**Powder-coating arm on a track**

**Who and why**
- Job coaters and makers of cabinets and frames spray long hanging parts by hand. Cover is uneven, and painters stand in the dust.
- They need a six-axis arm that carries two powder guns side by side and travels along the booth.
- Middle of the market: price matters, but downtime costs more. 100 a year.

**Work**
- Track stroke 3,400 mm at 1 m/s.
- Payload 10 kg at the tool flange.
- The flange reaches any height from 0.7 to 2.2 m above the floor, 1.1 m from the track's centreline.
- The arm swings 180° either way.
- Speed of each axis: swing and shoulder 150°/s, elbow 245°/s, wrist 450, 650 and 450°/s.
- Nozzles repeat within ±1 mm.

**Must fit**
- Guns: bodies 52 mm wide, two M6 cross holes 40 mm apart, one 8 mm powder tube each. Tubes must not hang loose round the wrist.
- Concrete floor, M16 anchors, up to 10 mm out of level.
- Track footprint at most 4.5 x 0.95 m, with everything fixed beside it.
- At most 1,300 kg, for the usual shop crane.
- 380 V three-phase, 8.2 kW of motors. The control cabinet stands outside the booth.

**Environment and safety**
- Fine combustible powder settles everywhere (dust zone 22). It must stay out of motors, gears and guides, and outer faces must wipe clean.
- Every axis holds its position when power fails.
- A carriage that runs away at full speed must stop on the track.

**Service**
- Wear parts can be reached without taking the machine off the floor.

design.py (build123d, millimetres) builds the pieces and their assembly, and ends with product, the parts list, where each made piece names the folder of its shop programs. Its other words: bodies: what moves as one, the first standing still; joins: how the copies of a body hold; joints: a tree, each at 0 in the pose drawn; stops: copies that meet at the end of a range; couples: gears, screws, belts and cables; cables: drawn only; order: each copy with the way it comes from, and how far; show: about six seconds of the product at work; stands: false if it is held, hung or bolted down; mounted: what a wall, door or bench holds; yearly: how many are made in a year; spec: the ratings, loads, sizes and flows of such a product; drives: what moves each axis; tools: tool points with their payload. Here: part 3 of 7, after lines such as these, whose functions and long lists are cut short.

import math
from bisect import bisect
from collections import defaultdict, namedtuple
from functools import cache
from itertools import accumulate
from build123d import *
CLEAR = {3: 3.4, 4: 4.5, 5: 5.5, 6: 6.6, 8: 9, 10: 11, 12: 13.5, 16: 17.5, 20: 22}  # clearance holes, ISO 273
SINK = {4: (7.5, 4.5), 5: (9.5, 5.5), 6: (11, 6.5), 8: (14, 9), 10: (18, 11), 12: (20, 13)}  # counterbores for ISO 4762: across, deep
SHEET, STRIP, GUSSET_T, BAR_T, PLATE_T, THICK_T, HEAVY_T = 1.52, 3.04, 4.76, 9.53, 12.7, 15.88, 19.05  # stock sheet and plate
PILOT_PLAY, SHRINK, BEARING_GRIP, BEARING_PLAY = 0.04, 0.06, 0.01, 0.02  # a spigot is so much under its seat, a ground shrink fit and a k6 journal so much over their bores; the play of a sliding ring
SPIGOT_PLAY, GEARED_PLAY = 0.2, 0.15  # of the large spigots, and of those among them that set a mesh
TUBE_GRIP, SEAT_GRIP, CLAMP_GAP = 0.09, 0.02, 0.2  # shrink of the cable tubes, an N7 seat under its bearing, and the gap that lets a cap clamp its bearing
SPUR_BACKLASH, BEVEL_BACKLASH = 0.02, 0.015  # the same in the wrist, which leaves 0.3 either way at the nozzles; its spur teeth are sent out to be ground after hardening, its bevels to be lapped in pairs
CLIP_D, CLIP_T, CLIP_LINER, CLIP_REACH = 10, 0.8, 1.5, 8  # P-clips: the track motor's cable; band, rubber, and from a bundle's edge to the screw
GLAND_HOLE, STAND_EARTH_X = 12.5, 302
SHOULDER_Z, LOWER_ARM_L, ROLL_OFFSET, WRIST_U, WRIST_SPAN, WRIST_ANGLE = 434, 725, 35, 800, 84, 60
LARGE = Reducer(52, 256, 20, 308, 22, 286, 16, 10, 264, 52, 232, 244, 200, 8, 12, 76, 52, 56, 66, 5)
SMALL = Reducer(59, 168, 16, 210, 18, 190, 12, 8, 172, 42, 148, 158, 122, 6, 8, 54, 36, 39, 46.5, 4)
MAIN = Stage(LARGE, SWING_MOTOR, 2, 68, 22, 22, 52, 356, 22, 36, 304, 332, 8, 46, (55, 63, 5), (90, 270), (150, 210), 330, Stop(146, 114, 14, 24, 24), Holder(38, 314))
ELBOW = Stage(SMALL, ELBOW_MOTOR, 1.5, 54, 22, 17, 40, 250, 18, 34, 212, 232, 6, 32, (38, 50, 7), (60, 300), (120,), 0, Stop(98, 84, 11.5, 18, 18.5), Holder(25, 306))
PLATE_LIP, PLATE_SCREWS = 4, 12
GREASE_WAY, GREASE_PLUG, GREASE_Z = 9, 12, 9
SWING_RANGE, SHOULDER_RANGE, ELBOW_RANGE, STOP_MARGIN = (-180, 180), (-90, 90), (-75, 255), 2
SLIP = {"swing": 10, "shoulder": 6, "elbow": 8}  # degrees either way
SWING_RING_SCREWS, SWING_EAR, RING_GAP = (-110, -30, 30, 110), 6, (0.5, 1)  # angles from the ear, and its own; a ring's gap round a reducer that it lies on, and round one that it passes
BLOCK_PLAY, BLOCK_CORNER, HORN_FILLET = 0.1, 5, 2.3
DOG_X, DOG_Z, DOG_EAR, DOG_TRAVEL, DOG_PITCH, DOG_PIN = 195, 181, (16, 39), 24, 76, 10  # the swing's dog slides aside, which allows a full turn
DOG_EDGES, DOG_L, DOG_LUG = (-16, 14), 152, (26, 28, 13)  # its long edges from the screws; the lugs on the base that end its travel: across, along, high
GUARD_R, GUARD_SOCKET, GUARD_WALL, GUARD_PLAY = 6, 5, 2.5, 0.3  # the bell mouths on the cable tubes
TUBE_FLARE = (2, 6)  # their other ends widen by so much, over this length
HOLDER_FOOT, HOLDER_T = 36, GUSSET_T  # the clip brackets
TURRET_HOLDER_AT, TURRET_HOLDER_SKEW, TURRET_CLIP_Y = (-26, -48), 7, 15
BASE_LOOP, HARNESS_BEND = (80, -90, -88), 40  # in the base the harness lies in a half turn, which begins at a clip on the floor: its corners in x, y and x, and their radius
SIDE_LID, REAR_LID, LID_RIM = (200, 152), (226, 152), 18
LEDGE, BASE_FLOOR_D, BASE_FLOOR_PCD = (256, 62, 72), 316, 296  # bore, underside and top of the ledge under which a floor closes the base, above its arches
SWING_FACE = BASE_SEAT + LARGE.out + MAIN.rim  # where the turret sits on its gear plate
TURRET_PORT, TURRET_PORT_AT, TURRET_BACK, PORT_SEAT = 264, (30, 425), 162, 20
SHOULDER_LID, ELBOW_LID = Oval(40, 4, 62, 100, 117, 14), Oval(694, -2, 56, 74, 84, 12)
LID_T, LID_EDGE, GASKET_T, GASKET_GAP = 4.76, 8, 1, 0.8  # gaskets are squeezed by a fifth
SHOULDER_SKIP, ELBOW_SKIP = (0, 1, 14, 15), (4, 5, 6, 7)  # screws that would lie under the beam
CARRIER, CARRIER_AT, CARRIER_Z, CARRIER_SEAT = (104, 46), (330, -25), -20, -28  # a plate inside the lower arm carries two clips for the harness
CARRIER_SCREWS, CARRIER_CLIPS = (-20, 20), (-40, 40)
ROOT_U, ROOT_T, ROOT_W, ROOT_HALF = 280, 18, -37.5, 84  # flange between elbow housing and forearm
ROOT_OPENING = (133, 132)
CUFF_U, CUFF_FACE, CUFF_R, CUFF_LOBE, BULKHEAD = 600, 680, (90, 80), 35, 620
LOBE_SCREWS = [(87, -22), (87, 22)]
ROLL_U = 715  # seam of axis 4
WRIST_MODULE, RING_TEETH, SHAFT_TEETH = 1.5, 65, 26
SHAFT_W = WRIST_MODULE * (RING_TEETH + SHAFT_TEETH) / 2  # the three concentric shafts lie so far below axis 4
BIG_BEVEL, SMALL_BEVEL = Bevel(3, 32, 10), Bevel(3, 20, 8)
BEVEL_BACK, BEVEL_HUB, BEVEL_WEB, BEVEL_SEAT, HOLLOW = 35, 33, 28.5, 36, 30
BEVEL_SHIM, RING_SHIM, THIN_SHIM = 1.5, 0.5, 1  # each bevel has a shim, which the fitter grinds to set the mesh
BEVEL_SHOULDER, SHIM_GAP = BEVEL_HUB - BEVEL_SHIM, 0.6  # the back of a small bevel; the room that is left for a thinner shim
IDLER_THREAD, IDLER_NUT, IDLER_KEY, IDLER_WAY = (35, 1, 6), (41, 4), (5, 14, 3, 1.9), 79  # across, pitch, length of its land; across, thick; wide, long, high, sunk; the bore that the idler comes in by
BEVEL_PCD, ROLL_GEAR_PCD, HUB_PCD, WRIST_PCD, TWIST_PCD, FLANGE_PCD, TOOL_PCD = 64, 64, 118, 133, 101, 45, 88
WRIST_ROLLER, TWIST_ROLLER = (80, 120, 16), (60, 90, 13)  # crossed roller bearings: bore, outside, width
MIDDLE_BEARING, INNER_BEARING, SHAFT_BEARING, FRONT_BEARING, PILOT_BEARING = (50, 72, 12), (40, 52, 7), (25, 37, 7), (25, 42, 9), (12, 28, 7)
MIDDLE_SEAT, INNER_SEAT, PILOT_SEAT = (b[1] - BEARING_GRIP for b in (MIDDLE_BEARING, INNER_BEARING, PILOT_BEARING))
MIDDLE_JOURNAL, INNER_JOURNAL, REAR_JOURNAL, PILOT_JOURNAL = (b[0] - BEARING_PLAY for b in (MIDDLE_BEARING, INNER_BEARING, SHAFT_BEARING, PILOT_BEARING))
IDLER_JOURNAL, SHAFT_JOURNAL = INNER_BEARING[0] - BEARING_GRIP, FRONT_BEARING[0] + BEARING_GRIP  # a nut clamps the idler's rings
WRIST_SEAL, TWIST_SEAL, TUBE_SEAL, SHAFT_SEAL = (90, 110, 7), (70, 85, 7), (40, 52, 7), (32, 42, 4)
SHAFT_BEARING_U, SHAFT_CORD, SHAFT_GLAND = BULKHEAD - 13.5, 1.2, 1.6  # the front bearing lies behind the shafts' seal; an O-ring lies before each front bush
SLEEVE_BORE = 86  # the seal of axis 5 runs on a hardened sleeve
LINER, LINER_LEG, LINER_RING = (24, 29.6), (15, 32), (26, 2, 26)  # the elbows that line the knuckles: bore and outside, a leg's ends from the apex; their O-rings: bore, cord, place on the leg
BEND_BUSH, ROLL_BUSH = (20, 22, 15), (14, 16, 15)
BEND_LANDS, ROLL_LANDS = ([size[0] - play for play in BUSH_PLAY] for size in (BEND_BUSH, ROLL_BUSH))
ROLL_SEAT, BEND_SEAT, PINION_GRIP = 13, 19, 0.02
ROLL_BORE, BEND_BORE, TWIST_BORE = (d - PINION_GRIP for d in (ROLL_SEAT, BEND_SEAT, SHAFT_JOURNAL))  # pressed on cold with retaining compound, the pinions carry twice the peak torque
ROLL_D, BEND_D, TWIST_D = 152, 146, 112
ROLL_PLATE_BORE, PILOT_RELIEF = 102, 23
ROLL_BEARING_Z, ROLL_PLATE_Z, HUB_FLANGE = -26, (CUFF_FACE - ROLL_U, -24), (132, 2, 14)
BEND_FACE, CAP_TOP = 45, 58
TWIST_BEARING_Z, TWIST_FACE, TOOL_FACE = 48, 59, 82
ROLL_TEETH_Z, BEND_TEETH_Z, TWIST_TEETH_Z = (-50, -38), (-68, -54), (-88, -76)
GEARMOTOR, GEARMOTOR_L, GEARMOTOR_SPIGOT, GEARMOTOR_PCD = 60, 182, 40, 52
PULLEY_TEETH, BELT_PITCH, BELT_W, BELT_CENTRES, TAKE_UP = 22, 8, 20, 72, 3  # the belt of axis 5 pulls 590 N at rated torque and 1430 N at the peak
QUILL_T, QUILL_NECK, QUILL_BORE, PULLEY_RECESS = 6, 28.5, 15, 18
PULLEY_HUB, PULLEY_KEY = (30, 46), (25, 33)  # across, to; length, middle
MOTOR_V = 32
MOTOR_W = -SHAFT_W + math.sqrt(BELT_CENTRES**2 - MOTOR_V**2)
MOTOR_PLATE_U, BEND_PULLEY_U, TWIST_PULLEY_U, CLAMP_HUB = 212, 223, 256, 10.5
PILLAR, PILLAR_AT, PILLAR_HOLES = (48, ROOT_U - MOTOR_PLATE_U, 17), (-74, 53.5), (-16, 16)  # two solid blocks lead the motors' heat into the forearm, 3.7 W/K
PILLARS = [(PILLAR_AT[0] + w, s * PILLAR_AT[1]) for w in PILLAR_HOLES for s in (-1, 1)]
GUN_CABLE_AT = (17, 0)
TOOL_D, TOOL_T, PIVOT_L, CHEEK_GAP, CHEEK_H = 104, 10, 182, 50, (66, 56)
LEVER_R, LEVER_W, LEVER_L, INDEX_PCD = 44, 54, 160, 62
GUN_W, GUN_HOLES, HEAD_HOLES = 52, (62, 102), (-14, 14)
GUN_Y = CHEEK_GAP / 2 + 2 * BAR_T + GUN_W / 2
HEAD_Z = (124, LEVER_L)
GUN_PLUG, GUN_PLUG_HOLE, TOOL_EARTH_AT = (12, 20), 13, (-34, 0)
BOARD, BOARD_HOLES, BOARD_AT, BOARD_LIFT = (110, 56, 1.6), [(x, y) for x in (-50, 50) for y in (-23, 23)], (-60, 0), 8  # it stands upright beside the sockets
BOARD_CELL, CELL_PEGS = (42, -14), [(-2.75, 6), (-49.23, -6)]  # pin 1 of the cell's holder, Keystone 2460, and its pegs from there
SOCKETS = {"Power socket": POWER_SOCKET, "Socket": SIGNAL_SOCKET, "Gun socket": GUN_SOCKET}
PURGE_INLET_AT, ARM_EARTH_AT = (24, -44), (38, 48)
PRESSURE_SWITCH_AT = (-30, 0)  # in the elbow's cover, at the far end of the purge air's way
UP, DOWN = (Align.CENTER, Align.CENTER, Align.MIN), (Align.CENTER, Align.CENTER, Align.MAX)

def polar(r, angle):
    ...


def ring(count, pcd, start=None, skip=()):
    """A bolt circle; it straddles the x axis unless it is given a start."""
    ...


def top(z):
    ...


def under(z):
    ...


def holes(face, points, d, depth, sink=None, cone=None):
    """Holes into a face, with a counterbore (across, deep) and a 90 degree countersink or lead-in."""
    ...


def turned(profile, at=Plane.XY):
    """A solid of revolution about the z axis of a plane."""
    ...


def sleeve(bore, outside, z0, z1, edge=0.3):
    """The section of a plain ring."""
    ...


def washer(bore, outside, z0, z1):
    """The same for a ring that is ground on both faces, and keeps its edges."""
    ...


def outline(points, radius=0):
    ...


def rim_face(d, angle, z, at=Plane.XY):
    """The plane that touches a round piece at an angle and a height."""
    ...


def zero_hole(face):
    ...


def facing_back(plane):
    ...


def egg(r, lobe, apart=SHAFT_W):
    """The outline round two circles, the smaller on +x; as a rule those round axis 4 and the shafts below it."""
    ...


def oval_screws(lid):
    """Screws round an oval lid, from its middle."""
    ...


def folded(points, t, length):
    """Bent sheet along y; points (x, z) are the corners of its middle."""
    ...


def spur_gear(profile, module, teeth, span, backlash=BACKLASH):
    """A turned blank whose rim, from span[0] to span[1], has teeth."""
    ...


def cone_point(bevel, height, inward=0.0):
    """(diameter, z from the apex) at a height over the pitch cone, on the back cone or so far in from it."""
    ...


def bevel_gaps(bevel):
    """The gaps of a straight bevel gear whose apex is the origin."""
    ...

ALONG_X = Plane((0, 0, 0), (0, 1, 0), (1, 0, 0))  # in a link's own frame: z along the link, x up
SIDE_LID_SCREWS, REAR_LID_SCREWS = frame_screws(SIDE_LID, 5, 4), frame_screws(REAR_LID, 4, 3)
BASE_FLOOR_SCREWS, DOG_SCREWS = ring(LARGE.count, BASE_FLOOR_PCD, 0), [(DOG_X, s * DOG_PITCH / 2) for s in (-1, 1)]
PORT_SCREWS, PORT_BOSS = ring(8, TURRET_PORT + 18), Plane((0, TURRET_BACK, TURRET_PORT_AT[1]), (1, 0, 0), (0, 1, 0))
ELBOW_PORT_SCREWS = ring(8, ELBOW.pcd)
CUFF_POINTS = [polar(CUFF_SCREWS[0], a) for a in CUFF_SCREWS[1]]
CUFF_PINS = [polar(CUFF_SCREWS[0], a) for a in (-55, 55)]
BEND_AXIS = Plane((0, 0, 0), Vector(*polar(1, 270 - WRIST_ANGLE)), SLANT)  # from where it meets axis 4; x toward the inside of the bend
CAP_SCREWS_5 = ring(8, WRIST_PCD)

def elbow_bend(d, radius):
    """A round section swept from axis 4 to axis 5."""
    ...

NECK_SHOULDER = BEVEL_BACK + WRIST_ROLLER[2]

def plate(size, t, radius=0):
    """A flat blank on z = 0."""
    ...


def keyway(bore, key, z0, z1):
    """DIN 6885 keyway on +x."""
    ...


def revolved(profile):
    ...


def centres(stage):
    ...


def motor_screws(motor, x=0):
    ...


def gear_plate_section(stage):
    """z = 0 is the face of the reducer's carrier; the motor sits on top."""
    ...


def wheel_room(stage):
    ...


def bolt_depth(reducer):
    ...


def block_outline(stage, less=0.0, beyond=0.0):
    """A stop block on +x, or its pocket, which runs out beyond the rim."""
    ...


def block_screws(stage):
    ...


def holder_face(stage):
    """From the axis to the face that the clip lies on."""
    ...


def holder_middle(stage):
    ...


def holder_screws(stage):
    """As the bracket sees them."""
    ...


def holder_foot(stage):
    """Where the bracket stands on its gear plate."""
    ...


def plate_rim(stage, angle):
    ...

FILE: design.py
def gear_plate(stage):
    reducer, motor = stage.reducer, stage.motor
    with BuildPart() as piece:
        add(turned(gear_plate_section(stage)))
        holes(top(stage.thick), [(centres(stage), 0)], stage.lobe, stage.thick, sink=(motor.spigot + PILOT_PLAY, 4))
        holes(top(stage.thick), motor_screws(motor, centres(stage)), motor.screw, stage.thick - stage.pocket)
        holes(under(0), ring(reducer.bolts, reducer.bolt_pcd), reducer.bolt, bolt_depth(reducer))
        holes(under(-PLATE_LIP), ring(PLATE_SCREWS, stage.pcd), CLEAR[stage.screw], stage.rim + PLATE_LIP, sink=SINK[stage.screw])
        extrude([block_outline(stage, beyond=5).moved(Location((0, 0, -PLATE_LIP), (0, 0, a))) for a in stage.pads], stage.stop.depth, (0, 0, 1), mode=Mode.SUBTRACT)
        holes(Plane(holder_foot(stage)), holder_screws(stage), 5, 11)
        if stage is MAIN:
            holes(under(-PLATE_LIP), [polar(reducer.pcd / 2, a) for a in SWING_RING_SCREWS], 8, 19)
        for angle in stage.ports:
            holes(plate_rim(stage, angle), [(0, 0)], GREASE_WAY, (stage.d - wheel_room(stage)) / 2 + 1, sink=(GREASE_PLUG, GREASE_PLUG + 7))
        zero_hole(plate_rim(stage, stage.zero))
    return piece.part


def make_main_gear_plate():
    return gear_plate(MAIN)


def make_elbow_gear_plate():
    return gear_plate(ELBOW)


def centre_gear_section(stage):
    """z = 0 is the face of the reducer's carrier; the input shaft ends 2 below it."""
    reducer, tip, face = stage.reducer, stage.module * (stage.wheel + 2), stage.pocket - 2
    bore, track, end = stage.tube + 2, stage.seal[0], stage.pocket + stage.seal[2] - 0.7
    return [(bore, -4.5), (reducer.pilot - PILOT_PLAY, -4.5, 0.3), (reducer.pilot - PILOT_PLAY, -2), (reducer.input, -2), (reducer.input, 2), (tip, 2), (tip, face), (track, face), (track, end, 0.6), (bore, end, 0.3)]


def centre_gear(stage):
    reducer, face = stage.reducer, stage.pocket - 2
    with BuildPart() as gear:
        add(spur_gear(centre_gear_section(stage), stage.module, stage.wheel, (2, face)))
        holes(top(face), ring(6, reducer.input_pcd), CLEAR[reducer.input_screw], face + 2, sink=SINK[reducer.input_screw])
    return gear.part


def make_main_centre_gear():
    return centre_gear(MAIN)


def make_elbow_centre_gear():
    return centre_gear(ELBOW)


def pinion_hub(stage):
    """Diameter, from z, to z."""
    return stage.module * (stage.pinion - 3), stage.pocket - 1, stage.thick - 5


def motor_pinion_section(stage):
    (hub, z0, z1), tip, bore = pinion_hub(stage), stage.module * (stage.pinion + 2), stage.motor.shaft
    return [(bore, 1, 0.5), (tip, 1), (tip, z0), (hub, z0), (hub, z1, 0.5), (bore, z1, 0.5)]


def motor_pinion(stage):
    """The keyway lies under a tooth on +x, the set screw opposite."""
    hub, z0, z1 = pinion_hub(stage)
    with BuildPart() as pinion:
        add(spur_gear(motor_pinion_section(stage), stage.module, stage.pinion, (1, z0)))
        keyway(stage.motor.shaft, stage.motor.key, 1, z1)
        holes(Plane((-hub / 2, 0, (z0 + z1) / 2), (0, 1, 0), (-1, 0, 0)), [(0, 0)], 5, hub / 2)
    return pinion.part


def make_main_pinion():
    return motor_pinion(MAIN)


def make_elbow_pinion():
    return motor_pinion(ELBOW)


def tube_end(stage):
    return -stage.reducer.out - stage.reducer.spigot_l - 2 - GUARD_SOCKET


def cable_tube_section(stage):
    """Pressed into the gear plate, it lines the spinning bore of the reducer."""
    bore, seat, outside, end = stage.tube - 4, stage.tube + TUBE_GRIP, stage.tube + 1.2, tube_end(stage)
    shoulder = stage.pocket + stage.seal[2]
    return [(bore, end, 0.5), (outside, end, 0.5), (outside, shoulder), (seat, shoulder), (seat, stage.thick, 0.5), (bore + TUBE_FLARE[0], stage.thick), (bore, stage.thick - TUBE_FLARE[1])]


def make_main_cable_tube():
    return revolved(cable_tube_section(MAIN))


def make_elbow_cable_tube():
    return revolved(cable_tube_section(ELBOW))


def cable_guard(stage):
    """A bell mouth on the end of a cable tube, which is z = 0: the harness turns on it."""
    bore, socket = stage.tube / 2 - 2, (stage.tube + 1.2 + GUARD_PLAY) / 2
    lip, outside = bore + GUARD_R + 1, socket + GUARD_WALL
    with BuildPart() as guard:
        with BuildSketch(Plane.XZ) as half:
            add(outline([(bore, 0), (socket, 0), (socket, GUARD_SOCKET - 0.5), (socket + 0.5, GUARD_SOCKET), (outside, GUARD_SOCKET), (lip, -GUARD_R - 0.5), (bore, -GUARD_R - 0.5)]))
            for corner, radius in (((bore, -GUARD_R - 0.5), GUARD_R), ((lip, -GUARD_R - 0.5), 0.6)):
                fillet(half.vertices().sort_by_distance(corner)[0], radius)
        revolve(axis=Axis.Z)
    return guard.part


def make_main_cable_guard():
    return cable_guard(MAIN)


def make_elbow_cable_guard():
    return cable_guard(ELBOW)


def holder_bends(stage):
    """The middle of the strip, from its foot to its top; the middle of the upper clip lies at x = 0."""
    face = holder_face(stage)
    return [(face + HOLDER_FOOT, HOLDER_T / 2), (face + HOLDER_T / 2, HOLDER_T / 2), (face + HOLDER_T / 2, stage.holder.high + 9)]


def holder_clips(stage):
    """The clips on a bracket: the bundle's diameter, and the seat under it, with x toward the screw."""
    face, (bundle, high) = holder_face(stage), stage.holder
    if stage is ELBOW:
        return [(bundle, Plane((face, -holder_middle(stage), high), (0, 1, 0), (-1, 0, 0)))]
    shoulder = SHOULDER_Z - SWING_FACE - stage.thick + stage.rim
    return [(bundle, Plane((face, TURRET_CLIP_Y, high), (0, 0, -1), (-1, 0, 0))), (ELBOW.holder.bundle, Plane((face + HOLDER_T, -TURRET_CLIP_Y, shoulder), (0, 0, -1), (1, 0, 0)))]


def clip_holder(stage):
    with BuildPart() as bracket:
        add(folded(holder_bends(stage), HOLDER_T, 2 * holder_middle(stage) + 20))
        holes(top(HOLDER_T), holder_screws(stage), CLEAR[5], HOLDER_T)
        for bundle, seat in holder_clips(stage):
            holes(seat, [(bundle / 2 + CLIP_REACH, 0)], 5, HOLDER_T)
    return bracket.part


def make_main_clip_bracket():
    return clip_holder(MAIN)


def make_elbow_clip_bracket():
    return clip_holder(ELBOW)


CARRIER_CLIP_Y = ELBOW.holder.bundle / 2 + CLIP_REACH


def make_clip_carrier():
    """It gets its clips and the harness outside the arm, is slid in by the shoulder's opening, and is screwed on from behind."""
    with BuildPart() as carrier:
        with Locations((0, CARRIER_CLIP_Y / 2)):
            add(plate(CARRIER, BAR_T, 6))
        holes(top(BAR_T), [*((x, 0) for x in CARRIER_SCREWS), *((x, CARRIER_CLIP_Y) for x in CARRIER_CLIPS)], 5, BAR_T)
    return carrier.part


def horn_at(stage):
    return stage.pcd / 2 - 0.5, 0


def stop_block(stage):
    """Its foot lies below z = 0, in the gear plate; the horn meets the stop ring."""
    stop, (sink, deep) = stage.stop, SINK[stage.screw]
    with BuildPart() as piece:
        extrude(block_outline(stage, BLOCK_PLAY / 2, HORN_FILLET), stop.depth, (0, 0, -1))
        with BuildSketch(Plane.XZ, mode=Mode.PRIVATE) as half:
            add(outline([(0, -1), (stop.horn / 2 + HORN_FILLET + 0.1, -1), (stop.horn / 2 + HORN_FILLET + 0.1, 0), (stop.horn / 2, 0), (stop.horn / 2, stop.high), (0, stop.high)]))
            fillet(half.vertices().sort_by_distance((stop.horn / 2, 0))[0], HORN_FILLET)
        add(Solid.revolve(half.sketch.face(), 360, Axis.Z).moved(Pos(*horn_at(stage))))
        holes(top(0), block_screws(stage), CLEAR[stage.screw], stop.depth, sink=(sink, deep))
    return piece.part


def make_shoulder_stop_block():
    return stop_block(MAIN)


def make_elbow_stop_block():
    return stop_block(ELBOW)

def sector(r0, r1, a0, a1):
    """A part of a ring, from one angle to another."""
    inner, outer = ([polar(r, a) for a in (a0, (a0 + a1) / 2, a1)] for r in (r0, r1))
    return Face(Wire([Edge.make_line(inner[0], outer[0]), Edge.make_three_point_arc(*outer), Edge.make_line(outer[2], inner[2]), Edge.make_three_point_arc(*inner[::-1])]))


def stop_gap(stage):
    """The angle from a horn's middle to an ear at the end of the range."""
    return math.degrees(math.asin(stage.stop.horn / stage.pcd)) + STOP_MARGIN


def spare_angles(reducer, skip):
    """The tapped holes of a reducer's flange that the lower arm leaves free."""
    return [(k + 0.5) * 360 / reducer.count for k in skip]


def stop_ear(stage, reach):
    """By its angles from the lower arm, which at zero points to 270 on both gear plates."""
    return stage.pads[-1] - 270 + reach[1] + stop_gap(stage), stage.pads[0] + 90 + reach[0] - stop_gap(stage)


# the rings of shoulder and elbow lie on the reducer's case and turn with the lower arm; that of the swing hangs under its gear plate
StopRing = namedtuple("StopRing", "stage ear screws screw t gap")
STOP_RINGS = {"swing": StopRing(MAIN, (-SWING_EAR / 2, SWING_EAR / 2), SWING_RING_SCREWS, (8, 30), THICK_T, RING_GAP[1]),
              "shoulder": StopRing(MAIN, stop_ear(MAIN, SHOULDER_RANGE), spare_angles(LARGE, SHOULDER_SKIP), (10, 35), HEAVY_T, RING_GAP[0]),
              "elbow": StopRing(ELBOW, stop_ear(ELBOW, ELBOW_RANGE), spare_angles(SMALL, ELBOW_SKIP), (8, 30), PLATE_T, RING_GAP[0])}


def ring_blank(name):
    stage, ear, *_, gap = STOP_RINGS[name]
    rim = stage.reducer.flange / 2 - 1
    with BuildSketch(mode=Mode.PRIVATE) as blank:
        Circle(rim)
        add(sector(stage.reducer.pcd / 2, stage.d / 2, *ear))
        fillet([blank.vertices().sort_by_distance(polar(rim, a))[0] for a in ear], 3)
        Circle(stage.reducer.body / 2 + gap, mode=Mode.SUBTRACT)
    return blank.face()


def ring_slots(name):
    stage, _, screws, (d, _), *_ = STOP_RINGS[name]
    with BuildSketch(mode=Mode.PRIVATE) as slots:
        for a in screws:
            SlotArc(Edge.make_three_point_arc(*(polar(stage.reducer.pcd / 2, a + s * SLIP[name]) for s in (-1, 0, 1))), CLEAR[d])
    return slots.faces()


def stop_ring(name):
    with BuildPart() as piece:
        extrude(ring_blank(name), STOP_RINGS[name].t, (0, 0, 1))
        extrude(ring_slots(name), STOP_RINGS[name].t, (0, 0, 1), mode=Mode.SUBTRACT)
    return piece.part


def make_swing_stop_ring():
    return stop_ring("swing")


def make_shoulder_stop_ring():
    return stop_ring("shoulder")


def make_elbow_stop_ring():
    return stop_ring("elbow")


DOG_SLOT = (2 * DOG_TRAVEL + DOG_PIN + 2, DOG_PIN + 0.4)


def make_swing_dog():
    """The stop ring pushes its ear along, until its end meets a lug of the base; two shoulder screws guide it. It is solid behind the ear."""
    (near, far), (wide, reach) = DOG_EDGES, DOG_EAR
    half = [(far, DOG_L / 2), (near, DOG_L / 2), (near, wide / 2), (-reach, wide / 2)]
    with BuildPart() as dog:
        with BuildSketch():
            add(outline(half + [(x, -y) for x, y in half[::-1]], 2.5))
            with GridLocations(0, DOG_PITCH, 1, 2):
                SlotOverall(*DOG_SLOT, rotation=90, mode=Mode.SUBTRACT)
        extrude(amount=BAR_T)
    return dog.part


# ================================================================ lids of the arm
def oval_lid(lid, t, hollow=False):
    with BuildPart() as piece:
        with BuildSketch():
            SlotCenterToCenter(lid.length, 2 * lid.r)
            if hollow:
                SlotCenterToCenter(lid.length, 2 * (lid.r - LID_RIM + 2), mode=Mode.SUBTRACT)
        extrude(amount=t)
        holes(top(t), oval_screws(lid), CLEAR[5], t, cone=None if hollow else 11.4)
    return piece.part


def make_shoulder_lid():
    return oval_lid(SHOULDER_LID, LID_T)


def make_shoulder_gasket():
    return oval_lid(SHOULDER_LID, GASKET_T, True)


def make_elbow_lid():
    return oval_lid(ELBOW_LID, LID_T)


def make_elbow_gasket():
    return oval_lid(ELBOW_LID, GASKET_T, True)


def make_base_lid():
    with BuildPart() as lid:
        add(plate(SIDE_LID, LID_T, 6))
        holes(top(LID_T), SIDE_LID_SCREWS, CLEAR[5], LID_T, cone=11.4)
    return lid.part


def lid_gasket(size, screws):
    with BuildPart() as gasket:
        with BuildSketch():
            RectangleRounded(*size, 6)
            RectangleRounded(*(s - 2 * LID_RIM for s in size), 10, mode=Mode.SUBTRACT)
        extrude(amount=GASKET_T)
        holes(top(GASKET_T), screws, CLEAR[5], GASKET_T)
    return gasket.part


def make_base_lid_gasket():
    return lid_gasket(SIDE_LID, SIDE_LID_SCREWS)


def make_socket_plate_gasket():
    return lid_gasket(REAR_LID, REAR_LID_SCREWS)


def floor_disc(t, bore=0):
    with BuildPart() as disc:
        Cylinder(BASE_FLOOR_D / 2, t, align=UP)
        holes(top(t), BASE_FLOOR_SCREWS, CLEAR[5], t)
        if bore:
            holes(top(t), [(0, 0)], bore, t)
    return disc.part


FLOOR_CLIP = Plane((0, -BASE_LOOP[1], 0), (0, -1, 0), (0, 0, -1))  # the seat of the harness's clip


def make_base_floor():
    with BuildPart() as floor:
        add(floor_disc(LID_T))
        holes(FLOOR_CLIP, [(MAIN.holder.bundle / 2 + CLIP_REACH, 0)], 5, LID_T)
    return floor.part


def make_base_floor_gasket():
    return floor_disc(GASKET_T, 2 * BASE_FLOOR_PCD - BASE_FLOOR_D)


BOARD_POSTS = [(BOARD_AT[0] + y, BOARD_AT[1] + x) for x, y in BOARD_HOLES]


def make_socket_plate():
    with BuildPart() as lid:
        add(plate(REAR_LID, LID_T, 6))
        holes(top(LID_T), REAR_LID_SCREWS, CLEAR[5], LID_T, cone=11.4)
        for socket in SOCKETS.values():
            holes(top(LID_T), [socket.at], socket.d + 0.3, LID_T)
        holes(top(LID_T), [PURGE_INLET_AT], GLAND_HOLE, LID_T)
        holes(top(LID_T), BOARD_POSTS, 3, LID_T)
        holes(top(LID_T), [ARM_EARTH_AT], 5, LID_T)
    return lid.part


Bowl = namedtuple("Bowl", "d depth corner flange screws")
TURRET_BOWL, ELBOW_BOWL = Bowl(TURRET_PORT - 6, 34, 20, TURRET_PORT + 34, PORT_SCREWS), Bowl(ELBOW.spigot - 2, 200, 60, ELBOW.d, ELBOW_PORT_SCREWS)
BOWL_T, BOWL_LIP = 1.9, 2


def bowl(size):
    """A spun cover over a motor's end; the flange lies on z = 0."""
    r, t = size.d / 2, BOWL_T
    with BuildPart() as cover:
        with BuildSketch(Plane.XZ) as half:
            add(outline([(0, size.depth), (r, size.depth), (r, 0), (size.flange / 2, 0), (size.flange / 2, t), (r + t, t), (r + t, size.depth + t), (0, size.depth + t)]))
            for at, radius in (((r, size.depth), size.corner), ((r + t, size.depth + t), size.corner + t), ((r, 0), BOWL_LIP + t), ((r + t, t), BOWL_LIP)):
                fillet(half.vertices().sort_by_distance(at)[0], radius)
        revolve(axis=Axis.Z)
        holes(top(t), size.screws, CLEAR[5], t)
    return cover.part


def make_turret_cover():
    return bowl(TURRET_BOWL)


def make_elbow_cover():  # deep enough for the harness's run along the axis
    with BuildPart() as cover:
        add(bowl(ELBOW_BOWL))
        holes(top(ELBOW_BOWL.depth + BOWL_T), [(0, 0), PRESSURE_SWITCH_AT], GLAND_HOLE, BOWL_T)  # for relief valve and pressure switch
    return cover.part


def bowl_gasket(size):
    with BuildPart() as gasket:
        Cylinder(size.flange / 2, GASKET_T, align=UP)
        holes(top(GASKET_T), [(0, 0)], size.d + 8, GASKET_T)
        holes(top(GASKET_T), size.screws, CLEAR[5], GASKET_T)
    return gasket.part


def make_turret_cover_gasket():
    return bowl_gasket(TURRET_BOWL)


def make_elbow_cover_gasket():
    return bowl_gasket(ELBOW_BOWL)


def make_board():
    """Leads each brake's own output to its motor, and carries the encoders' backup cell."""
    with BuildPart() as board:
        add(plate(BOARD[:2], BOARD[2]))
        holes(top(BOARD[2]), BOARD_HOLES, 3.2, BOARD[2])
        holes(top(BOARD[2]), [(BOARD_CELL[0] + x, -BOARD_CELL[1] - y) for x, y in CELL_PEGS], 2.64, BOARD[2])
    return board.part


# ================================================================ wrist
# Pieces on axis 4 have z = 0 at its seam; those on axes 5 and 6 at the point where the axis meets the one before.
RING_TIP, SHAFT_TIP = (WRIST_MODULE * (z + 2) for z in (RING_TEETH, SHAFT_TEETH))
APEX = WRIST_U - ROLL_U
ROLL_SHOULDER = ROLL_BEARING_Z + WRIST_ROLLER[2]
ROLL_RING = [(WRIST_ROLLER[1], ROLL_PLATE_Z[1] + CLAMP_GAP, 0.5), (ROLL_D, ROLL_PLATE_Z[1] + CLAMP_GAP, 1), (ROLL_D, 0, 1), (WRIST_SEAL[1], 0, 0.5), (WRIST_SEAL[1], ROLL_SHOULDER), (WRIST_ROLLER[1], ROLL_SHOULDER)]


def make_roll_ring():
    with BuildPart() as piece:
        add(turned(ROLL_RING))
        holes(under(ROLL_PLATE_Z[1] + CLAMP_GAP), ring(8, WRIST_PCD), 5, 14)
        zero_hole(rim_face(ROLL_D, 270, -7))
    return piece.part


ROLL_PLATE_T = ROLL_PLATE_Z[1] - ROLL_PLATE_Z[0]


def make_roll_plate():
    """It closes the cuff, clamps the roll bearing and carries the end of the roll shaft."""
    rear, front = under(ROLL_PLATE_Z[0]), top(ROLL_PLATE_Z[1])
    with BuildPart() as piece:
        extrude(top(ROLL_PLATE_Z[0]) * egg(CUFF_R[1] - 1, CUFF_LOBE), ROLL_PLATE_T, (0, 0, 1))
        holes(front, [(0, 0)], ROLL_PLATE_BORE, ROLL_PLATE_T, sink=(WRIST_ROLLER[1], ROLL_PLATE_Z[1] - ROLL_BEARING_Z))
        holes(rear, [(SHAFT_W, 0)], PILOT_RELIEF, PILOT_BEARING[2] + RELIEF, sink=(PILOT_SEAT, PILOT_BEARING[2]))
        holes(rear, ring(8, WRIST_PCD), CLEAR[5], ROLL_PLATE_T, sink=SINK[5])
        holes(rear, CUFF_POINTS, 6, ROLL_PLATE_T)
        holes(rear, CUFF_PINS, 6.02, ROLL_PLATE_T)
        holes(front, LOBE_SCREWS, CLEAR[6], ROLL_PLATE_T)
    return piece.part


NOSE_Z, NOSE_D, HUB_BORE, MIDDLE_SHOULDER, RELIEF = 40, 84, 53, 66, 0.5  # a shoulder is relieved before the ring that turns
MIDDLE_FLOORS = (ROLL_TEETH_Z[0] + MIDDLE_BEARING[2], NOSE_Z - MIDDLE_BEARING[2])
ROLL_GEAR_SINK = (SINK[4][0], SINK[4][1] + 1)  # its screws lie behind the rear bearing
ROLL_HUB = [(HUB_BORE, ROLL_BEARING_Z + 3, 0.5), (WRIST_ROLLER[0], ROLL_BEARING_Z + 3, 0.5), (WRIST_ROLLER[0], ROLL_SHOULDER), (WRIST_SEAL[0], ROLL_SHOULDER, 0.5), (WRIST_SEAL[0], HUB_FLANGE[1]), (HUB_FLANGE[0] - GEARED_PLAY, HUB_FLANGE[1]),
            (HUB_FLANGE[0] - GEARED_PLAY, HUB_FLANGE[2], 0.5), (NOSE_D, HUB_FLANGE[2]), (NOSE_D, NOSE_Z, 0.5), (MIDDLE_SEAT, NOSE_Z, 0.3), (MIDDLE_SEAT, MIDDLE_FLOORS[1]), (MIDDLE_SHOULDER, MIDDLE_FLOORS[1]),
            (MIDDLE_SHOULDER, MIDDLE_FLOORS[1] - RELIEF), (HUB_BORE, MIDDLE_FLOORS[1] - RELIEF)]


def make_roll_hub():
    with BuildPart() as hub:
        add(turned(ROLL_HUB))
        holes(under(HUB_FLANGE[1]), ring(8, HUB_PCD), CLEAR[5], HUB_FLANGE[2] - HUB_FLANGE[1], sink=SINK[5])
        holes(under(ROLL_BEARING_Z + 3), ring(8, ROLL_GEAR_PCD), 4, 14)
    return hub.part


TUBE_FRONT = APEX - BEVEL_BACK
MIDDLE_REAR, INNER_REAR = BEND_TEETH_Z[0] + 3, BULKHEAD - ROLL_U - 10
INNER_BEARING_Z = (BEND_TEETH_Z[0] - 5, APEX - BEVEL_HUB - INNER_BEARING[2])
ROLL_GEAR = [(MIDDLE_SEAT, ROLL_TEETH_Z[0], 0.3), (RING_TIP, ROLL_TEETH_Z[0]), (RING_TIP, ROLL_TEETH_Z[1]), (WRIST_SEAL[0], ROLL_TEETH_Z[1]), (WRIST_SEAL[0], ROLL_BEARING_Z), (WRIST_ROLLER[0] - PILOT_PLAY, ROLL_BEARING_Z),
             (WRIST_ROLLER[0] - PILOT_PLAY, ROLL_BEARING_Z + 2.8, 0.3), (HUB_BORE, ROLL_BEARING_Z + 2.8), (HUB_BORE, MIDDLE_FLOORS[0] + RELIEF), (MIDDLE_SHOULDER, MIDDLE_FLOORS[0] + RELIEF),
             (MIDDLE_SHOULDER, MIDDLE_FLOORS[0]), (MIDDLE_SEAT, MIDDLE_FLOORS[0])]
BEND_GEAR = [(INNER_SEAT, INNER_BEARING_Z[0], 0.3), (70, INNER_BEARING_Z[0], 0.5), (70, BEND_TEETH_Z[0]), (RING_TIP, BEND_TEETH_Z[0]), (RING_TIP, BEND_TEETH_Z[1]), (54, BEND_TEETH_Z[1]), (54, ROLL_TEETH_Z[0]),
             (MIDDLE_JOURNAL - SHRINK, ROLL_TEETH_Z[0], 0.3), (MIDDLE_JOURNAL - SHRINK, INNER_BEARING_Z[0] + INNER_BEARING[2]), (INNER_SEAT, INNER_BEARING_Z[0] + INNER_BEARING[2])]
TWIST_GEAR = [(INNER_JOURNAL - SHRINK, TWIST_TEETH_Z[0] - 4, 0.3), (56, TWIST_TEETH_Z[0] - 4, 0.5), (56, TWIST_TEETH_Z[0]), (RING_TIP, TWIST_TEETH_Z[0]), (RING_TIP, TWIST_TEETH_Z[1]), (44, TWIST_TEETH_Z[1]), (44, INNER_BEARING_Z[0]),
              (INNER_JOURNAL - SHRINK, INNER_BEARING_Z[0], 0.3)]


def wrist_gear(profile, teeth, span):
    with BuildPart() as gear:
        add(spur_gear(profile, WRIST_MODULE, teeth, span, SPUR_BACKLASH))
    return gear.part


def make_roll_gear():
    with BuildPart() as gear:
        add(wrist_gear(ROLL_GEAR, RING_TEETH, ROLL_TEETH_Z))
        holes(under(MIDDLE_FLOORS[0]), ring(8, ROLL_GEAR_PCD), CLEAR[4], 20, sink=ROLL_GEAR_SINK)
    return gear.part


def make_bend_gear():
    return wrist_gear(BEND_GEAR, RING_TEETH, BEND_TEETH_Z)


def make_twist_gear():
    return wrist_gear(TWIST_GEAR, RING_TEETH, TWIST_TEETH_Z)


def shaft_pinion(bore, teeth, z0, z1, nose, *lead_in):
    """A pinion that is pressed against a shoulder of its shaft, with a nose on each side, behind which a puller grips."""
    return [(bore, z0, 0.3), (nose, z0, *lead_in), (nose, teeth[0]), (SHAFT_TIP, teeth[0]), (SHAFT_TIP, teeth[1]), (nose, teeth[1]), (nose, z1), (bore, z1, 0.3)]


PINION_ENDS = (SHAFT_BEARING_U + FRONT_BEARING[2] - ROLL_U, -73, -52, ROLL_PLATE_Z[0])  # the three pinions follow each other, 0.2 apart
PINION_TEETH = [(z0 - 0.5, z1 + 0.5) for z0, z1 in (TWIST_TEETH_Z, BEND_TEETH_Z, ROLL_TEETH_Z)]
TWIST_PINION = shaft_pinion(TWIST_BORE, PINION_TEETH[0], PINION_ENDS[0], PINION_ENDS[1], SHAFT_SEAL[0], 1)  # the seal runs on its rear nose, whose chamfer keeps it on the bearing's inner ring
BEND_PINION = shaft_pinion(BEND_BORE, PINION_TEETH[1], PINION_ENDS[1] + 0.2, PINION_ENDS[2], 28.5)
ROLL_PINION = shaft_pinion(ROLL_BORE, PINION_TEETH[2], PINION_ENDS[2] + 0.2, PINION_ENDS[3] - 0.2, 18)


def make_twist_pinion():
    return wrist_gear(TWIST_PINION, SHAFT_TEETH, PINION_TEETH[0])


def make_bend_pinion():
    return wrist_gear(BEND_PINION, SHAFT_TEETH, PINION_TEETH[1])


def make_roll_pinion():
    return wrist_gear(ROLL_PINION, SHAFT_TEETH, PINION_TEETH[2])


def drive_shaft(ends, shoulders, lands, bore=0, bush=None):
    """A shaft from bright bar or tube, stepped down toward each end; z counts from the elbow."""
    outside = [(lands[0], ends[0], 0.5), *((d, z) for k, z in enumerate(shoulders) for d in lands[k:k + 2]), (lands[-1], ends[1], 0.5)]
    if not bush:
        return [(0, ends[0]), *outside, (0, ends[1])]
    seat, length = bush[1:]
    return [(seat, ends[0], 0.3), *outside, (seat, ends[1], 0.3), (seat, ends[1] - length - SHAFT_GLAND), (bore, ends[1] - length - SHAFT_GLAND), (bore, ends[0] + length), (seat, ends[0] + length)]


TWIST_SHAFT_ENDS, BEND_SHAFT_ENDS = (TWIST_PULLEY_U - CLAMP_HUB, ROLL_U + PINION_ENDS[1]), (BEND_PULLEY_U - CLAMP_HUB, ROLL_U + PINION_ENDS[2])
MOTOR_FACE_U = MOTOR_PLATE_U - BAR_T
ROLL_SHAFT_ENDS, ROLL_KEY = (MOTOR_FACE_U - 40, CUFF_FACE + PILOT_BEARING[2]), (5, 40, 3, MOTOR_FACE_U - 17)  # key: width, length, depth, middle; 90 MPa on its flank at peak torque
TWIST_SHAFT = drive_shaft(TWIST_SHAFT_ENDS, (ROOT_U + SHAFT_BEARING[2], SHAFT_BEARING_U), (REAR_JOURNAL, 28.575, SHAFT_JOURNAL), 21.575, BEND_BUSH)
BEND_SHAFT = drive_shaft(BEND_SHAFT_ENDS, (TWIST_SHAFT_ENDS[0] - 1, TWIST_SHAFT_ENDS[0] + BEND_BUSH[2] + 0.1, TWIST_SHAFT_ENDS[1] - SHAFT_GLAND - BEND_BUSH[2] - 0.1, TWIST_SHAFT_ENDS[1] + 0.2),
                         (*BEND_LANDS[:2], 20.637, BEND_LANDS[2], BEND_SEAT), 15.037, ROLL_BUSH)
ROLL_SHAFT = drive_shaft(ROLL_SHAFT_ENDS, (BEND_SHAFT_ENDS[0] - 1, BEND_SHAFT_ENDS[0] + ROLL_BUSH[2] + 0.1, BEND_SHAFT_ENDS[1] - SHAFT_GLAND - ROLL_BUSH[2] - 0.1, BEND_SHAFT_ENDS[1] + 0.2, CUFF_FACE),
                         (*ROLL_LANDS[:2], 14.287, ROLL_LANDS[2], ROLL_SEAT, PILOT_JOURNAL))


def make_twist_shaft():
    return revolved(TWIST_SHAFT)


def make_bend_shaft():
    return revolved(BEND_SHAFT)


def key_seat(d, middle, length, width=ROLL_KEY[0], depth=ROLL_KEY[2], side=1):
    with BuildSketch(Plane((side * d / 2, 0, middle), (0, 0, 1), (side, 0, 0)), mode=Mode.PRIVATE) as slot:
        SlotOverall(length, width)
    extrude(slot.sketch, -depth, mode=Mode.SUBTRACT)


def make_roll_shaft():
    with BuildPart() as shaft:
        add(turned(ROLL_SHAFT))
        key_seat(ROLL_LANDS[0], ROLL_KEY[3], ROLL_KEY[1])
    return shaft.part


# quills and pulley shafts have z = 0 at the back of the motor plate
PULLEY_Z = {"bend": BEND_PULLEY_U - MOTOR_FACE_U, "twist": TWIST_PULLEY_U - MOTOR_FACE_U}
PULLEY_BEARINGS = [PULLEY_RECESS - k * SHAFT_BEARING[2] for k in (1, 2)]  # either side of the belt's middle: 0.8 kN each at peak torque, against 2.9 kN static


def quill_section(name):
    end, shoulder = PULLEY_Z[name] + PULLEY_RECESS, PULLEY_Z[name] + PULLEY_BEARINGS[1]
    return [(GEARMOTOR_SPIGOT + PILOT_PLAY, -QUILL_T, 0.3), (GEARMOTOR, -QUILL_T, 0.5), (GEARMOTOR, 0, 0.5), (GEARMOTOR_SPIGOT, 0), (GEARMOTOR_SPIGOT, BAR_T - 0.5, 0.5), (QUILL_NECK, BAR_T - 0.5), (QUILL_NECK, shoulder),
            (REAR_JOURNAL, shoulder), (REAR_JOURNAL, end, 0.5), (QUILL_BORE, end, 0.3), (QUILL_BORE, -1), (23, -1), (23, 3.2 - QUILL_T), (GEARMOTOR_SPIGOT + PILOT_PLAY, 3.2 - QUILL_T)]


def quill(name):
    with BuildPart() as piece:
        add(turned(quill_section(name)))
        holes(under(-QUILL_T), ring(4, GEARMOTOR_PCD), CLEAR[5], QUILL_T)
    return piece.part


def make_bend_quill():
    return quill("bend")


def make_twist_quill():
    return quill("twist")


def pulley_shaft_section(name, d=ROLL_BUSH[0]):
    """Or that of its bar, before grinding."""
    ends = (ROLL_SHAFT_ENDS[0] - MOTOR_FACE_U - QUILL_T, PULLEY_Z[name] + PULLEY_HUB[1] + 2)
    return [(0, ends[0]), *((d, z, 0.5 + (d - ROLL_BUSH[0]) / 2) for z in ends), (0, ends[1])]


def pulley_shaft_keys(name):
    """Middle and length of the key in the gearhead, and of that in the pulley."""
    return (ROLL_KEY[3] - MOTOR_FACE_U - QUILL_T, ROLL_KEY[1]), (PULLEY_Z[name] + PULLEY_KEY[1], PULLEY_KEY[0])


def pulley_shaft(name):
    with BuildPart() as shaft:
        add(turned(pulley_shaft_section(name)))
        for middle, length in pulley_shaft_keys(name):
            key_seat(ROLL_BUSH[0], middle, length)
    return shaft.part


def make_bend_pulley_shaft():
    return pulley_shaft("bend")


def make_twist_pulley_shaft():
    return pulley_shaft("twist")


MIDDLE_TUBE = [(42, MIDDLE_REAR, 0.5), (MIDDLE_JOURNAL, MIDDLE_REAR, 0.5), (MIDDLE_JOURNAL, NOSE_Z), (54, NOSE_Z), (54, NOSE_Z + 2), (WRIST_ROLLER[0], NOSE_Z + 2, 0.5), (WRIST_ROLLER[0], TUBE_FRONT, 0.5),
               (INNER_SEAT, TUBE_FRONT, 0.3), (INNER_SEAT, INNER_BEARING_Z[1]), (49, INNER_BEARING_Z[1]), (49, INNER_BEARING_Z[1] - 0.5), (42, INNER_BEARING_Z[1] - 3)]
BEVEL_NOSE = 15.5  # the tubes end so far from the apex
INNER_TUBE = [(HOLLOW, INNER_REAR, 1), (INNER_JOURNAL, INNER_REAR, 1), (INNER_JOURNAL, APEX - BEVEL_SHOULDER), (BEVEL_SEAT + SHRINK, APEX - BEVEL_SHOULDER), (BEVEL_SEAT + SHRINK, APEX - BEVEL_NOSE, 0.5), (HOLLOW, APEX - BEVEL_NOSE, 1)]
IDLER_COLLAR = (BEVEL_HUB + INNER_BEARING[2], WRIST_SPAN - BEVEL_HUB - INNER_BEARING[2])
IDLER_SPACER = washer(48, INNER_BEARING[1] - 0.2, *IDLER_COLLAR)  # its bearings stand back to back, with their load centres 32 apart: 3.5 kN each at peak torque
IDLER_RING = washer(INNER_BEARING[0] + 0.05, 44, *IDLER_COLLAR)  # ground together with the spacer, so that the nut gives the pair its own preload
SHIMS = {"Bevel shim": (INNER_BEARING[0] + 0.05, 44, BEVEL_SHIM), "Hub shim": (TWIST_ROLLER[0] + 0.05, 68, THIN_SHIM), "Idler shim": (48, INNER_BEARING[1] - 0.2, THIN_SHIM)}  # bore, outside, thick
SEAL_SLEEVE = sleeve(SLEEVE_BORE, WRIST_SEAL[0], NECK_SHOULDER + 0.2, CAP_TOP + 1, 0.4)


def make_middle_tube():
    with BuildPart() as tube:
        add(turned(MIDDLE_TUBE))
        holes(top(TUBE_FRONT), ring(8, BEVEL_PCD), 4, TUBE_FRONT - NOSE_Z - 2)
    return tube.part


def make_inner_tube():
    return revolved(INNER_TUBE)


def make_idler_ring():
    return revolved(IDLER_RING)


def shim_section(name):
    bore, outside, t = SHIMS[name]
    return washer(bore, outside, 0, t)


def make_bevel_shim():
    return revolved(shim_section("Bevel shim"))


def make_hub_shim():
    return revolved(shim_section("Hub shim"))


def make_idler_shim():
    """It is fitted last, to what the big bevel leaves over the idler's outer rings once it clamps the crossed roller bearing."""
    return revolved(shim_section("Idler shim"))


def make_ring_shim():
    """It lies behind a big bevel."""
    with BuildPart() as shim:
        Cylinder(WRIST_SEAL[0] / 2 - 0.5, RING_SHIM, align=UP)
        holes(top(RING_SHIM), [(0, 0)], INNER_BEARING[1] + 0.3, RING_SHIM)
        holes(top(RING_SHIM), ring(8, BEVEL_PCD), CLEAR[4], RING_SHIM)
    return shim.part


def make_idler_spacer():
    return revolved(IDLER_SPACER)


def make_seal_sleeve():
    return revolved(SEAL_SLEEVE)


LINER_LEGS = [facing_back(ALONG_X), BEND_AXIS]


def make_knuckle_liner():
    """It stands still in a knuckle, with a leg in each turning tube, and keeps hoses and cable from the gears and their grease."""
    (bore, outside), (back, end), (_, cord, at) = LINER, LINER_LEG, LINER_RING
    groove, sides = HOLLOW - 1.75 * cord, (at - 0.7 * cord, at + 0.7 * cord)
    bend, hollow = (elbow_bend(d, back / math.tan(math.radians(WRIST_ANGLE / 2)))[0] for d in (outside, bore))
    with BuildPart() as liner:
        add(bend)
        add(hollow, mode=Mode.SUBTRACT)
        for leg in LINER_LEGS:
            add(turned([(bore, back), (outside, back), (outside, sides[0]), (groove, sides[0]), (groove, sides[1]), (outside, sides[1]), (outside, end, 0.4), (bore, end, 1.4)], leg))
    return liner.part


def bevel_rim(bevel):
    """From the small end's root over the tips to the back cone."""
    m = bevel.module
    return [cone_point(bevel, -1.6 * m, bevel.face), cone_point(bevel, m, bevel.face), cone_point(bevel, m), cone_point(bevel, -1.9 * m)]


BIG_RIM, SMALL_RIM = bevel_rim(BIG_BEVEL), bevel_rim(SMALL_BEVEL)
BIG_BACK, BIG_RECESS, BEVEL_FRONT = BEVEL_BACK - RING_SHIM, BEVEL_HUB - THIN_SHIM, SMALL_RIM[0][1]
BIG_BLANK = [(49, BEVEL_WEB), (BIG_RIM[0][0], BEVEL_WEB), *BIG_RIM, (BIG_RIM[3][0], BIG_BACK, 0.5), (INNER_BEARING[1], BIG_BACK, 0.3), (INNER_BEARING[1], BIG_RECESS), (49, BIG_RECESS)]
SMALL_OUTSIDE = [*SMALL_RIM, (44, SMALL_RIM[3][1]), (44, BEVEL_SHOULDER)]
SMALL_BLANK = [(BEVEL_SEAT, BEVEL_FRONT), *SMALL_OUTSIDE, (BEVEL_SEAT, BEVEL_SHOULDER, 0.5)]
# the idler carries its far bevel in one piece, and has z = 0 at that apex; its near bevel slides on two keys, and a nut clamps bevel, shims and inner rings
IDLER_SLIDE, IDLER_END = BEVEL_SEAT - BEARING_PLAY, WRIST_SPAN - BEVEL_FRONT + IDLER_NUT[1]
IDLER_STEPS_Z = (WRIST_SPAN - BEVEL_SHOULDER - SHIM_GAP, IDLER_END - IDLER_THREAD[2])
IDLER_TUBE = [(HOLLOW, BEVEL_FRONT, 1), *SMALL_OUTSIDE, (IDLER_JOURNAL, BEVEL_SHOULDER), (IDLER_JOURNAL, IDLER_STEPS_Z[0], 0.3), (IDLER_SLIDE, IDLER_STEPS_Z[0]), (IDLER_SLIDE, IDLER_STEPS_Z[1] - 0.5),
              (IDLER_THREAD[0], IDLER_STEPS_Z[1]), (IDLER_THREAD[0], IDLER_END, 0.5), (HOLLOW, IDLER_END, 1)]
IDLER_KEY_Z, IDLER_KEY_TURN = WRIST_SPAN - BEVEL_SHOULDER + IDLER_KEY[1] / 2, -180 / SMALL_BEVEL.teeth  # the keyways lie under two teeth
IDLER_KEYWAYS = (IDLER_SLIDE + 2 * (IDLER_KEY[2] - IDLER_KEY[3]) + 0.3, IDLER_KEY[0])
NUT_SECTION, NUT_NOTCH = sleeve(IDLER_THREAD[0], IDLER_NUT[0], 0, IDLER_NUT[1]), (3, 1.5)


def make_idler_tube():
    width, length, _, depth = IDLER_KEY
    with BuildPart() as tube:
        add(turned(IDLER_TUBE))
        add(bevel_gaps(SMALL_BEVEL), mode=Mode.SUBTRACT)
        for side in (-1, 1):
            key_seat(IDLER_SLIDE, IDLER_KEY_Z, length, width, depth, side)
    return tube.part


def make_idler_bevel():
    with BuildPart() as gear:
        add(make_small_bevel())
        Box(*IDLER_KEYWAYS, BEVEL_SHOULDER, rotation=(0, 0, IDLER_KEY_TURN), align=UP, mode=Mode.SUBTRACT)
    return gear.part


def make_idler_nut():
    """A peg spanner takes it by two notches."""
    with BuildPart() as nut:
        add(turned(NUT_SECTION))
        with Locations((0, 0, IDLER_NUT[1])):
            Box(IDLER_NUT[0] + 2, *NUT_NOTCH, align=DOWN, mode=Mode.SUBTRACT)
    return nut.part


def make_big_bevel():
    with BuildPart() as gear:
        add(turned(BIG_BLANK))
        add(bevel_gaps(BIG_BEVEL), mode=Mode.SUBTRACT)
        holes(under(BEVEL_WEB), ring(8, BEVEL_PCD), CLEAR[4], BEVEL_BACK - BEVEL_WEB)
    return gear.part


def make_small_bevel():
    with BuildPart() as gear:
        add(turned(SMALL_BLANK))
        add(bevel_gaps(SMALL_BEVEL), mode=Mode.SUBTRACT)
    return gear.part


BEND_CAP = [(WRIST_ROLLER[1], BEND_FACE + CLAMP_GAP, 0.5), (BEND_D, BEND_FACE + CLAMP_GAP, 0.5), (BEND_D, CAP_TOP, 1), (WRIST_SEAL[1], CAP_TOP, 0.5), (WRIST_SEAL[1], NECK_SHOULDER), (WRIST_ROLLER[1], NECK_SHOULDER)]

TWIST_SHOULDER = TWIST_BEARING_Z + TWIST_ROLLER[2]
TWIST_CAP_TOP = TWIST_SHOULDER + 9
TWIST_CAP = [(TWIST_ROLLER[1], TWIST_FACE + CLAMP_GAP, 0.3), (TWIST_D, TWIST_FACE + CLAMP_GAP, 0.5), (TWIST_D, TWIST_CAP_TOP, 0.5), (TWIST_SEAL[1], TWIST_CAP_TOP, 0.5), (TWIST_SEAL[1], TWIST_SHOULDER), (TWIST_ROLLER[1], TWIST_SHOULDER)]
HUB_END, TOOL_PILOT = TWIST_SHOULDER - 3 - SHIM_GAP, (60, 3)  # the flange's centring recess, H7
TWIST_HUB = [(HOLLOW, BEVEL_NOSE, 1), (BEVEL_SEAT + SHRINK, BEVEL_NOSE, 0.5), (BEVEL_SEAT + SHRINK, BEVEL_SHOULDER), (44, BEVEL_SHOULDER), (44, 40), (68, 40, 1), (68, TWIST_BEARING_Z - THIN_SHIM),
             (TWIST_ROLLER[0], TWIST_BEARING_Z - THIN_SHIM), (TWIST_ROLLER[0], HUB_END, 0.5), (HOLLOW, HUB_END, 0.5)]
TOOL_FLANGE = [(HOLLOW, HUB_END + SHIM_GAP + CLAMP_GAP, 0.5), (TWIST_ROLLER[0] - PILOT_PLAY, HUB_END + SHIM_GAP + CLAMP_GAP, 0.5), (TWIST_ROLLER[0] - PILOT_PLAY, TWIST_SHOULDER), (TWIST_SEAL[0], TWIST_SHOULDER, 0.5), (TWIST_SEAL[0], TWIST_CAP_TOP + 1), (TOOL_D + 2, TWIST_CAP_TOP + 1, 0.5),
               (TOOL_D + 2, TOOL_FACE, 0.5), (TOOL_PILOT[0], TOOL_FACE, 0.5), (TOOL_PILOT[0], TOOL_FACE - TOOL_PILOT[1]), (HOLLOW, TOOL_FACE - TOOL_PILOT[1], 0.5)]
TOOL_PIN = (TOOL_PCD / 2, 0)


def make_bend_cap():
    with BuildPart() as cap:
        add(turned(BEND_CAP))
        holes(top(CAP_TOP), CAP_SCREWS_5, CLEAR[5], CAP_TOP - BEND_FACE, sink=SINK[5])
        zero_hole(rim_face(BEND_D, 270, CAP_TOP - 7))
    return cap.part


def make_twist_cap():
    with BuildPart() as cap:
        add(turned(TWIST_CAP))
        holes(top(TWIST_CAP_TOP), ring(8, TWIST_PCD), CLEAR[4], TWIST_CAP_TOP - TWIST_FACE, sink=SINK[4])
        zero_hole(rim_face(TWIST_D, 90, TWIST_CAP_TOP - 5))
    return cap.part


def make_twist_hub():
    with BuildPart() as hub:
        add(turned(TWIST_HUB))
        holes(top(HUB_END), ring(6, FLANGE_PCD), 5, 13)
    return hub.part


def make_tool_flange():
    with BuildPart() as flange:
        add(turned(TOOL_FLANGE))
        holes(top(TOOL_FACE - TOOL_PILOT[1]), ring(6, FLANGE_PCD), CLEAR[5], TOOL_FACE - HUB_END, sink=SINK[5])
        holes(top(TOOL_FACE), ring(8, TOOL_PCD), 5, TOOL_FACE - TWIST_CAP_TOP - 1)
        holes(top(TOOL_FACE), [TOOL_PIN], 5.98, TOOL_FACE - TWIST_CAP_TOP - 1)
        zero_hole(rim_face(TOOL_D + 2, 90, TOOL_FACE - 5.5))
    return flange.part


WRIST_MOTORS = [(-SHAFT_W, 0), (MOTOR_W, -MOTOR_V), (MOTOR_W, MOTOR_V)]  # roll, bend, twist: up, across
GEARMOTOR_SCREWS = [(w + u, v + t) for w, v in WRIST_MOTORS for u, t in ring(4, GEARMOTOR_PCD)]
MOTOR_PLATE = (ROOT_OPENING[0] - 5, ROOT_OPENING[1] - 5)


def take_up_slots():
    """The two belt motors slide along their belts: the slots of their spigots, and those of their screws."""
    spigots, screws = [], []
    for w, v in WRIST_MOTORS[1:]:
        along = Rot(0, 0, math.degrees(math.atan2(v, w + SHAFT_W)))
        with BuildSketch(mode=Mode.PRIVATE) as spigot:
            SlotCenterToCenter(TAKE_UP, GEARMOTOR_SPIGOT + SPIGOT_PLAY)
        with BuildSketch(mode=Mode.PRIVATE) as screw:
            SlotCenterToCenter(TAKE_UP, CLEAR[5])
        spigots.append(spigot.face().moved(Pos(w, v) * along))
        screws += [screw.face().moved(Pos(w + u, v + t) * along) for u, t in ring(4, GEARMOTOR_PCD)]
    return spigots, screws


def make_motor_plate():
    spigots, screws = take_up_slots()
    with BuildPart() as holder:
        with Locations((ROOT_W, 0)):
            add(plate(MOTOR_PLATE, BAR_T, 11))
        holes(top(BAR_T), WRIST_MOTORS[:1], GEARMOTOR_SPIGOT + PILOT_PLAY, BAR_T)
        holes(top(BAR_T), GEARMOTOR_SCREWS[:4], CLEAR[5], BAR_T)
        extrude(spigots + screws, BAR_T, (0, 0, 1), mode=Mode.SUBTRACT)
        holes(top(BAR_T), PILLARS, CLEAR[6], BAR_T)
        holes(top(BAR_T), [GUN_CABLE_AT], GLAND_HOLE, BAR_T)
    return holder.part


def make_pillar():
    with BuildPart() as pillar:
        Box(*PILLAR)
        holes(Plane.XZ.offset(PILLAR[1] / 2), [(x, 0) for x in PILLAR_HOLES], CLEAR[6], PILLAR[1])
    return pillar.part


# ================================================================ gun bracket
TOOL_DISC = [(HOLLOW, 0.5 - TOOL_PILOT[1], 0.5), (TOOL_PILOT[0] - PILOT_PLAY, 0.5 - TOOL_PILOT[1], 0.5), (TOOL_PILOT[0] - PILOT_PLAY, 0), (TOOL_D, 0, 0.5), (TOOL_D, TOOL_T, 0.5), (HOLLOW, TOOL_T, 1)]
CHEEK_Y, CHEEK_HOLES = (CHEEK_GAP + BAR_T) / 2, (-22, 22)
CHEEK_SCREWS = [(x, s * CHEEK_Y) for x in CHEEK_HOLES for s in (-1, 1)]
INDEX_PINS = ring(2, INDEX_PCD, 0)
LEVER_Y = (-CHEEK_GAP / 2 - BAR_T, -GUN_Y - GUN_W / 2)  # inner faces of the two levers
BRIDGE = (GUN_Y - GUN_W / 2 - LEVER_Y[0], 34, 60)
BRIDGE_Z, BRIDGE_NOTCH, HEAD_SCREW_Z = sum(GUN_HOLES) / 2, (34, 38), sum(HEAD_Z) / 2
PIVOT_SPACER = sleeve(CLEAR[8], 25.4, 0, CHEEK_GAP)


def make_tool_disc():
    with BuildPart() as disc:
        add(turned(TOOL_DISC))
        holes(top(TOOL_T), ring(8, TOOL_PCD), CLEAR[5], TOOL_T)
        holes(top(TOOL_T), [TOOL_PIN], 6.02, TOOL_T)
        holes(top(TOOL_T), [TOOL_EARTH_AT], 5, TOOL_T)
        holes(under(0), CHEEK_SCREWS, CLEAR[5], TOOL_T, sink=SINK[5])
    return disc.part


def make_cheek():
    """x runs from the disc to the pivot."""
    with BuildPart() as cheek:
        with BuildSketch():
            add(outline([(0, -CHEEK_H[0] / 2), (PIVOT_L, -CHEEK_H[1] / 2), (PIVOT_L, CHEEK_H[1] / 2), (0, CHEEK_H[0] / 2)]))
            with Locations((PIVOT_L, 0)):
                Circle(LEVER_R - 5)
        extrude(amount=BAR_T)
        holes(top(BAR_T), [(PIVOT_L, 0)], CLEAR[8], BAR_T)
        holes(top(BAR_T), [(PIVOT_L + x, y) for x, y in INDEX_PINS], 4.98, BAR_T)
        holes(Plane((0, 0, BAR_T / 2), (0, 1, 0), (-1, 0, 0)), [(x, 0) for x in CHEEK_HOLES], 5, 15)
    return cheek.part


def make_lever():
    """x runs from the pivot along the gun; the ring of holes sets the guns' pitch in steps of 30 degrees."""
    with BuildPart() as lever:
        with BuildSketch():
            with Locations((LEVER_L / 2, 0)):
                RectangleRounded(LEVER_L, LEVER_W, 4)
            Circle(LEVER_R)
        extrude(amount=BAR_T)
        holes(top(BAR_T), [(0, 0)], 8, BAR_T)
        holes(top(BAR_T), ring(12, INDEX_PCD, 0), 5.02, BAR_T)
        holes(top(BAR_T), [(x, 0) for x in GUN_HOLES], CLEAR[6], BAR_T)
        holes(top(BAR_T), [(BRIDGE_Z, 0)], GUN_PLUG_HOLE, BAR_T)
        holes(top(BAR_T), [(HEAD_SCREW_Z, y) for y in HEAD_HOLES], CLEAR[5], BAR_T)
    return lever.part


def make_pivot_spacer():
    return revolved(PIVOT_SPACER)
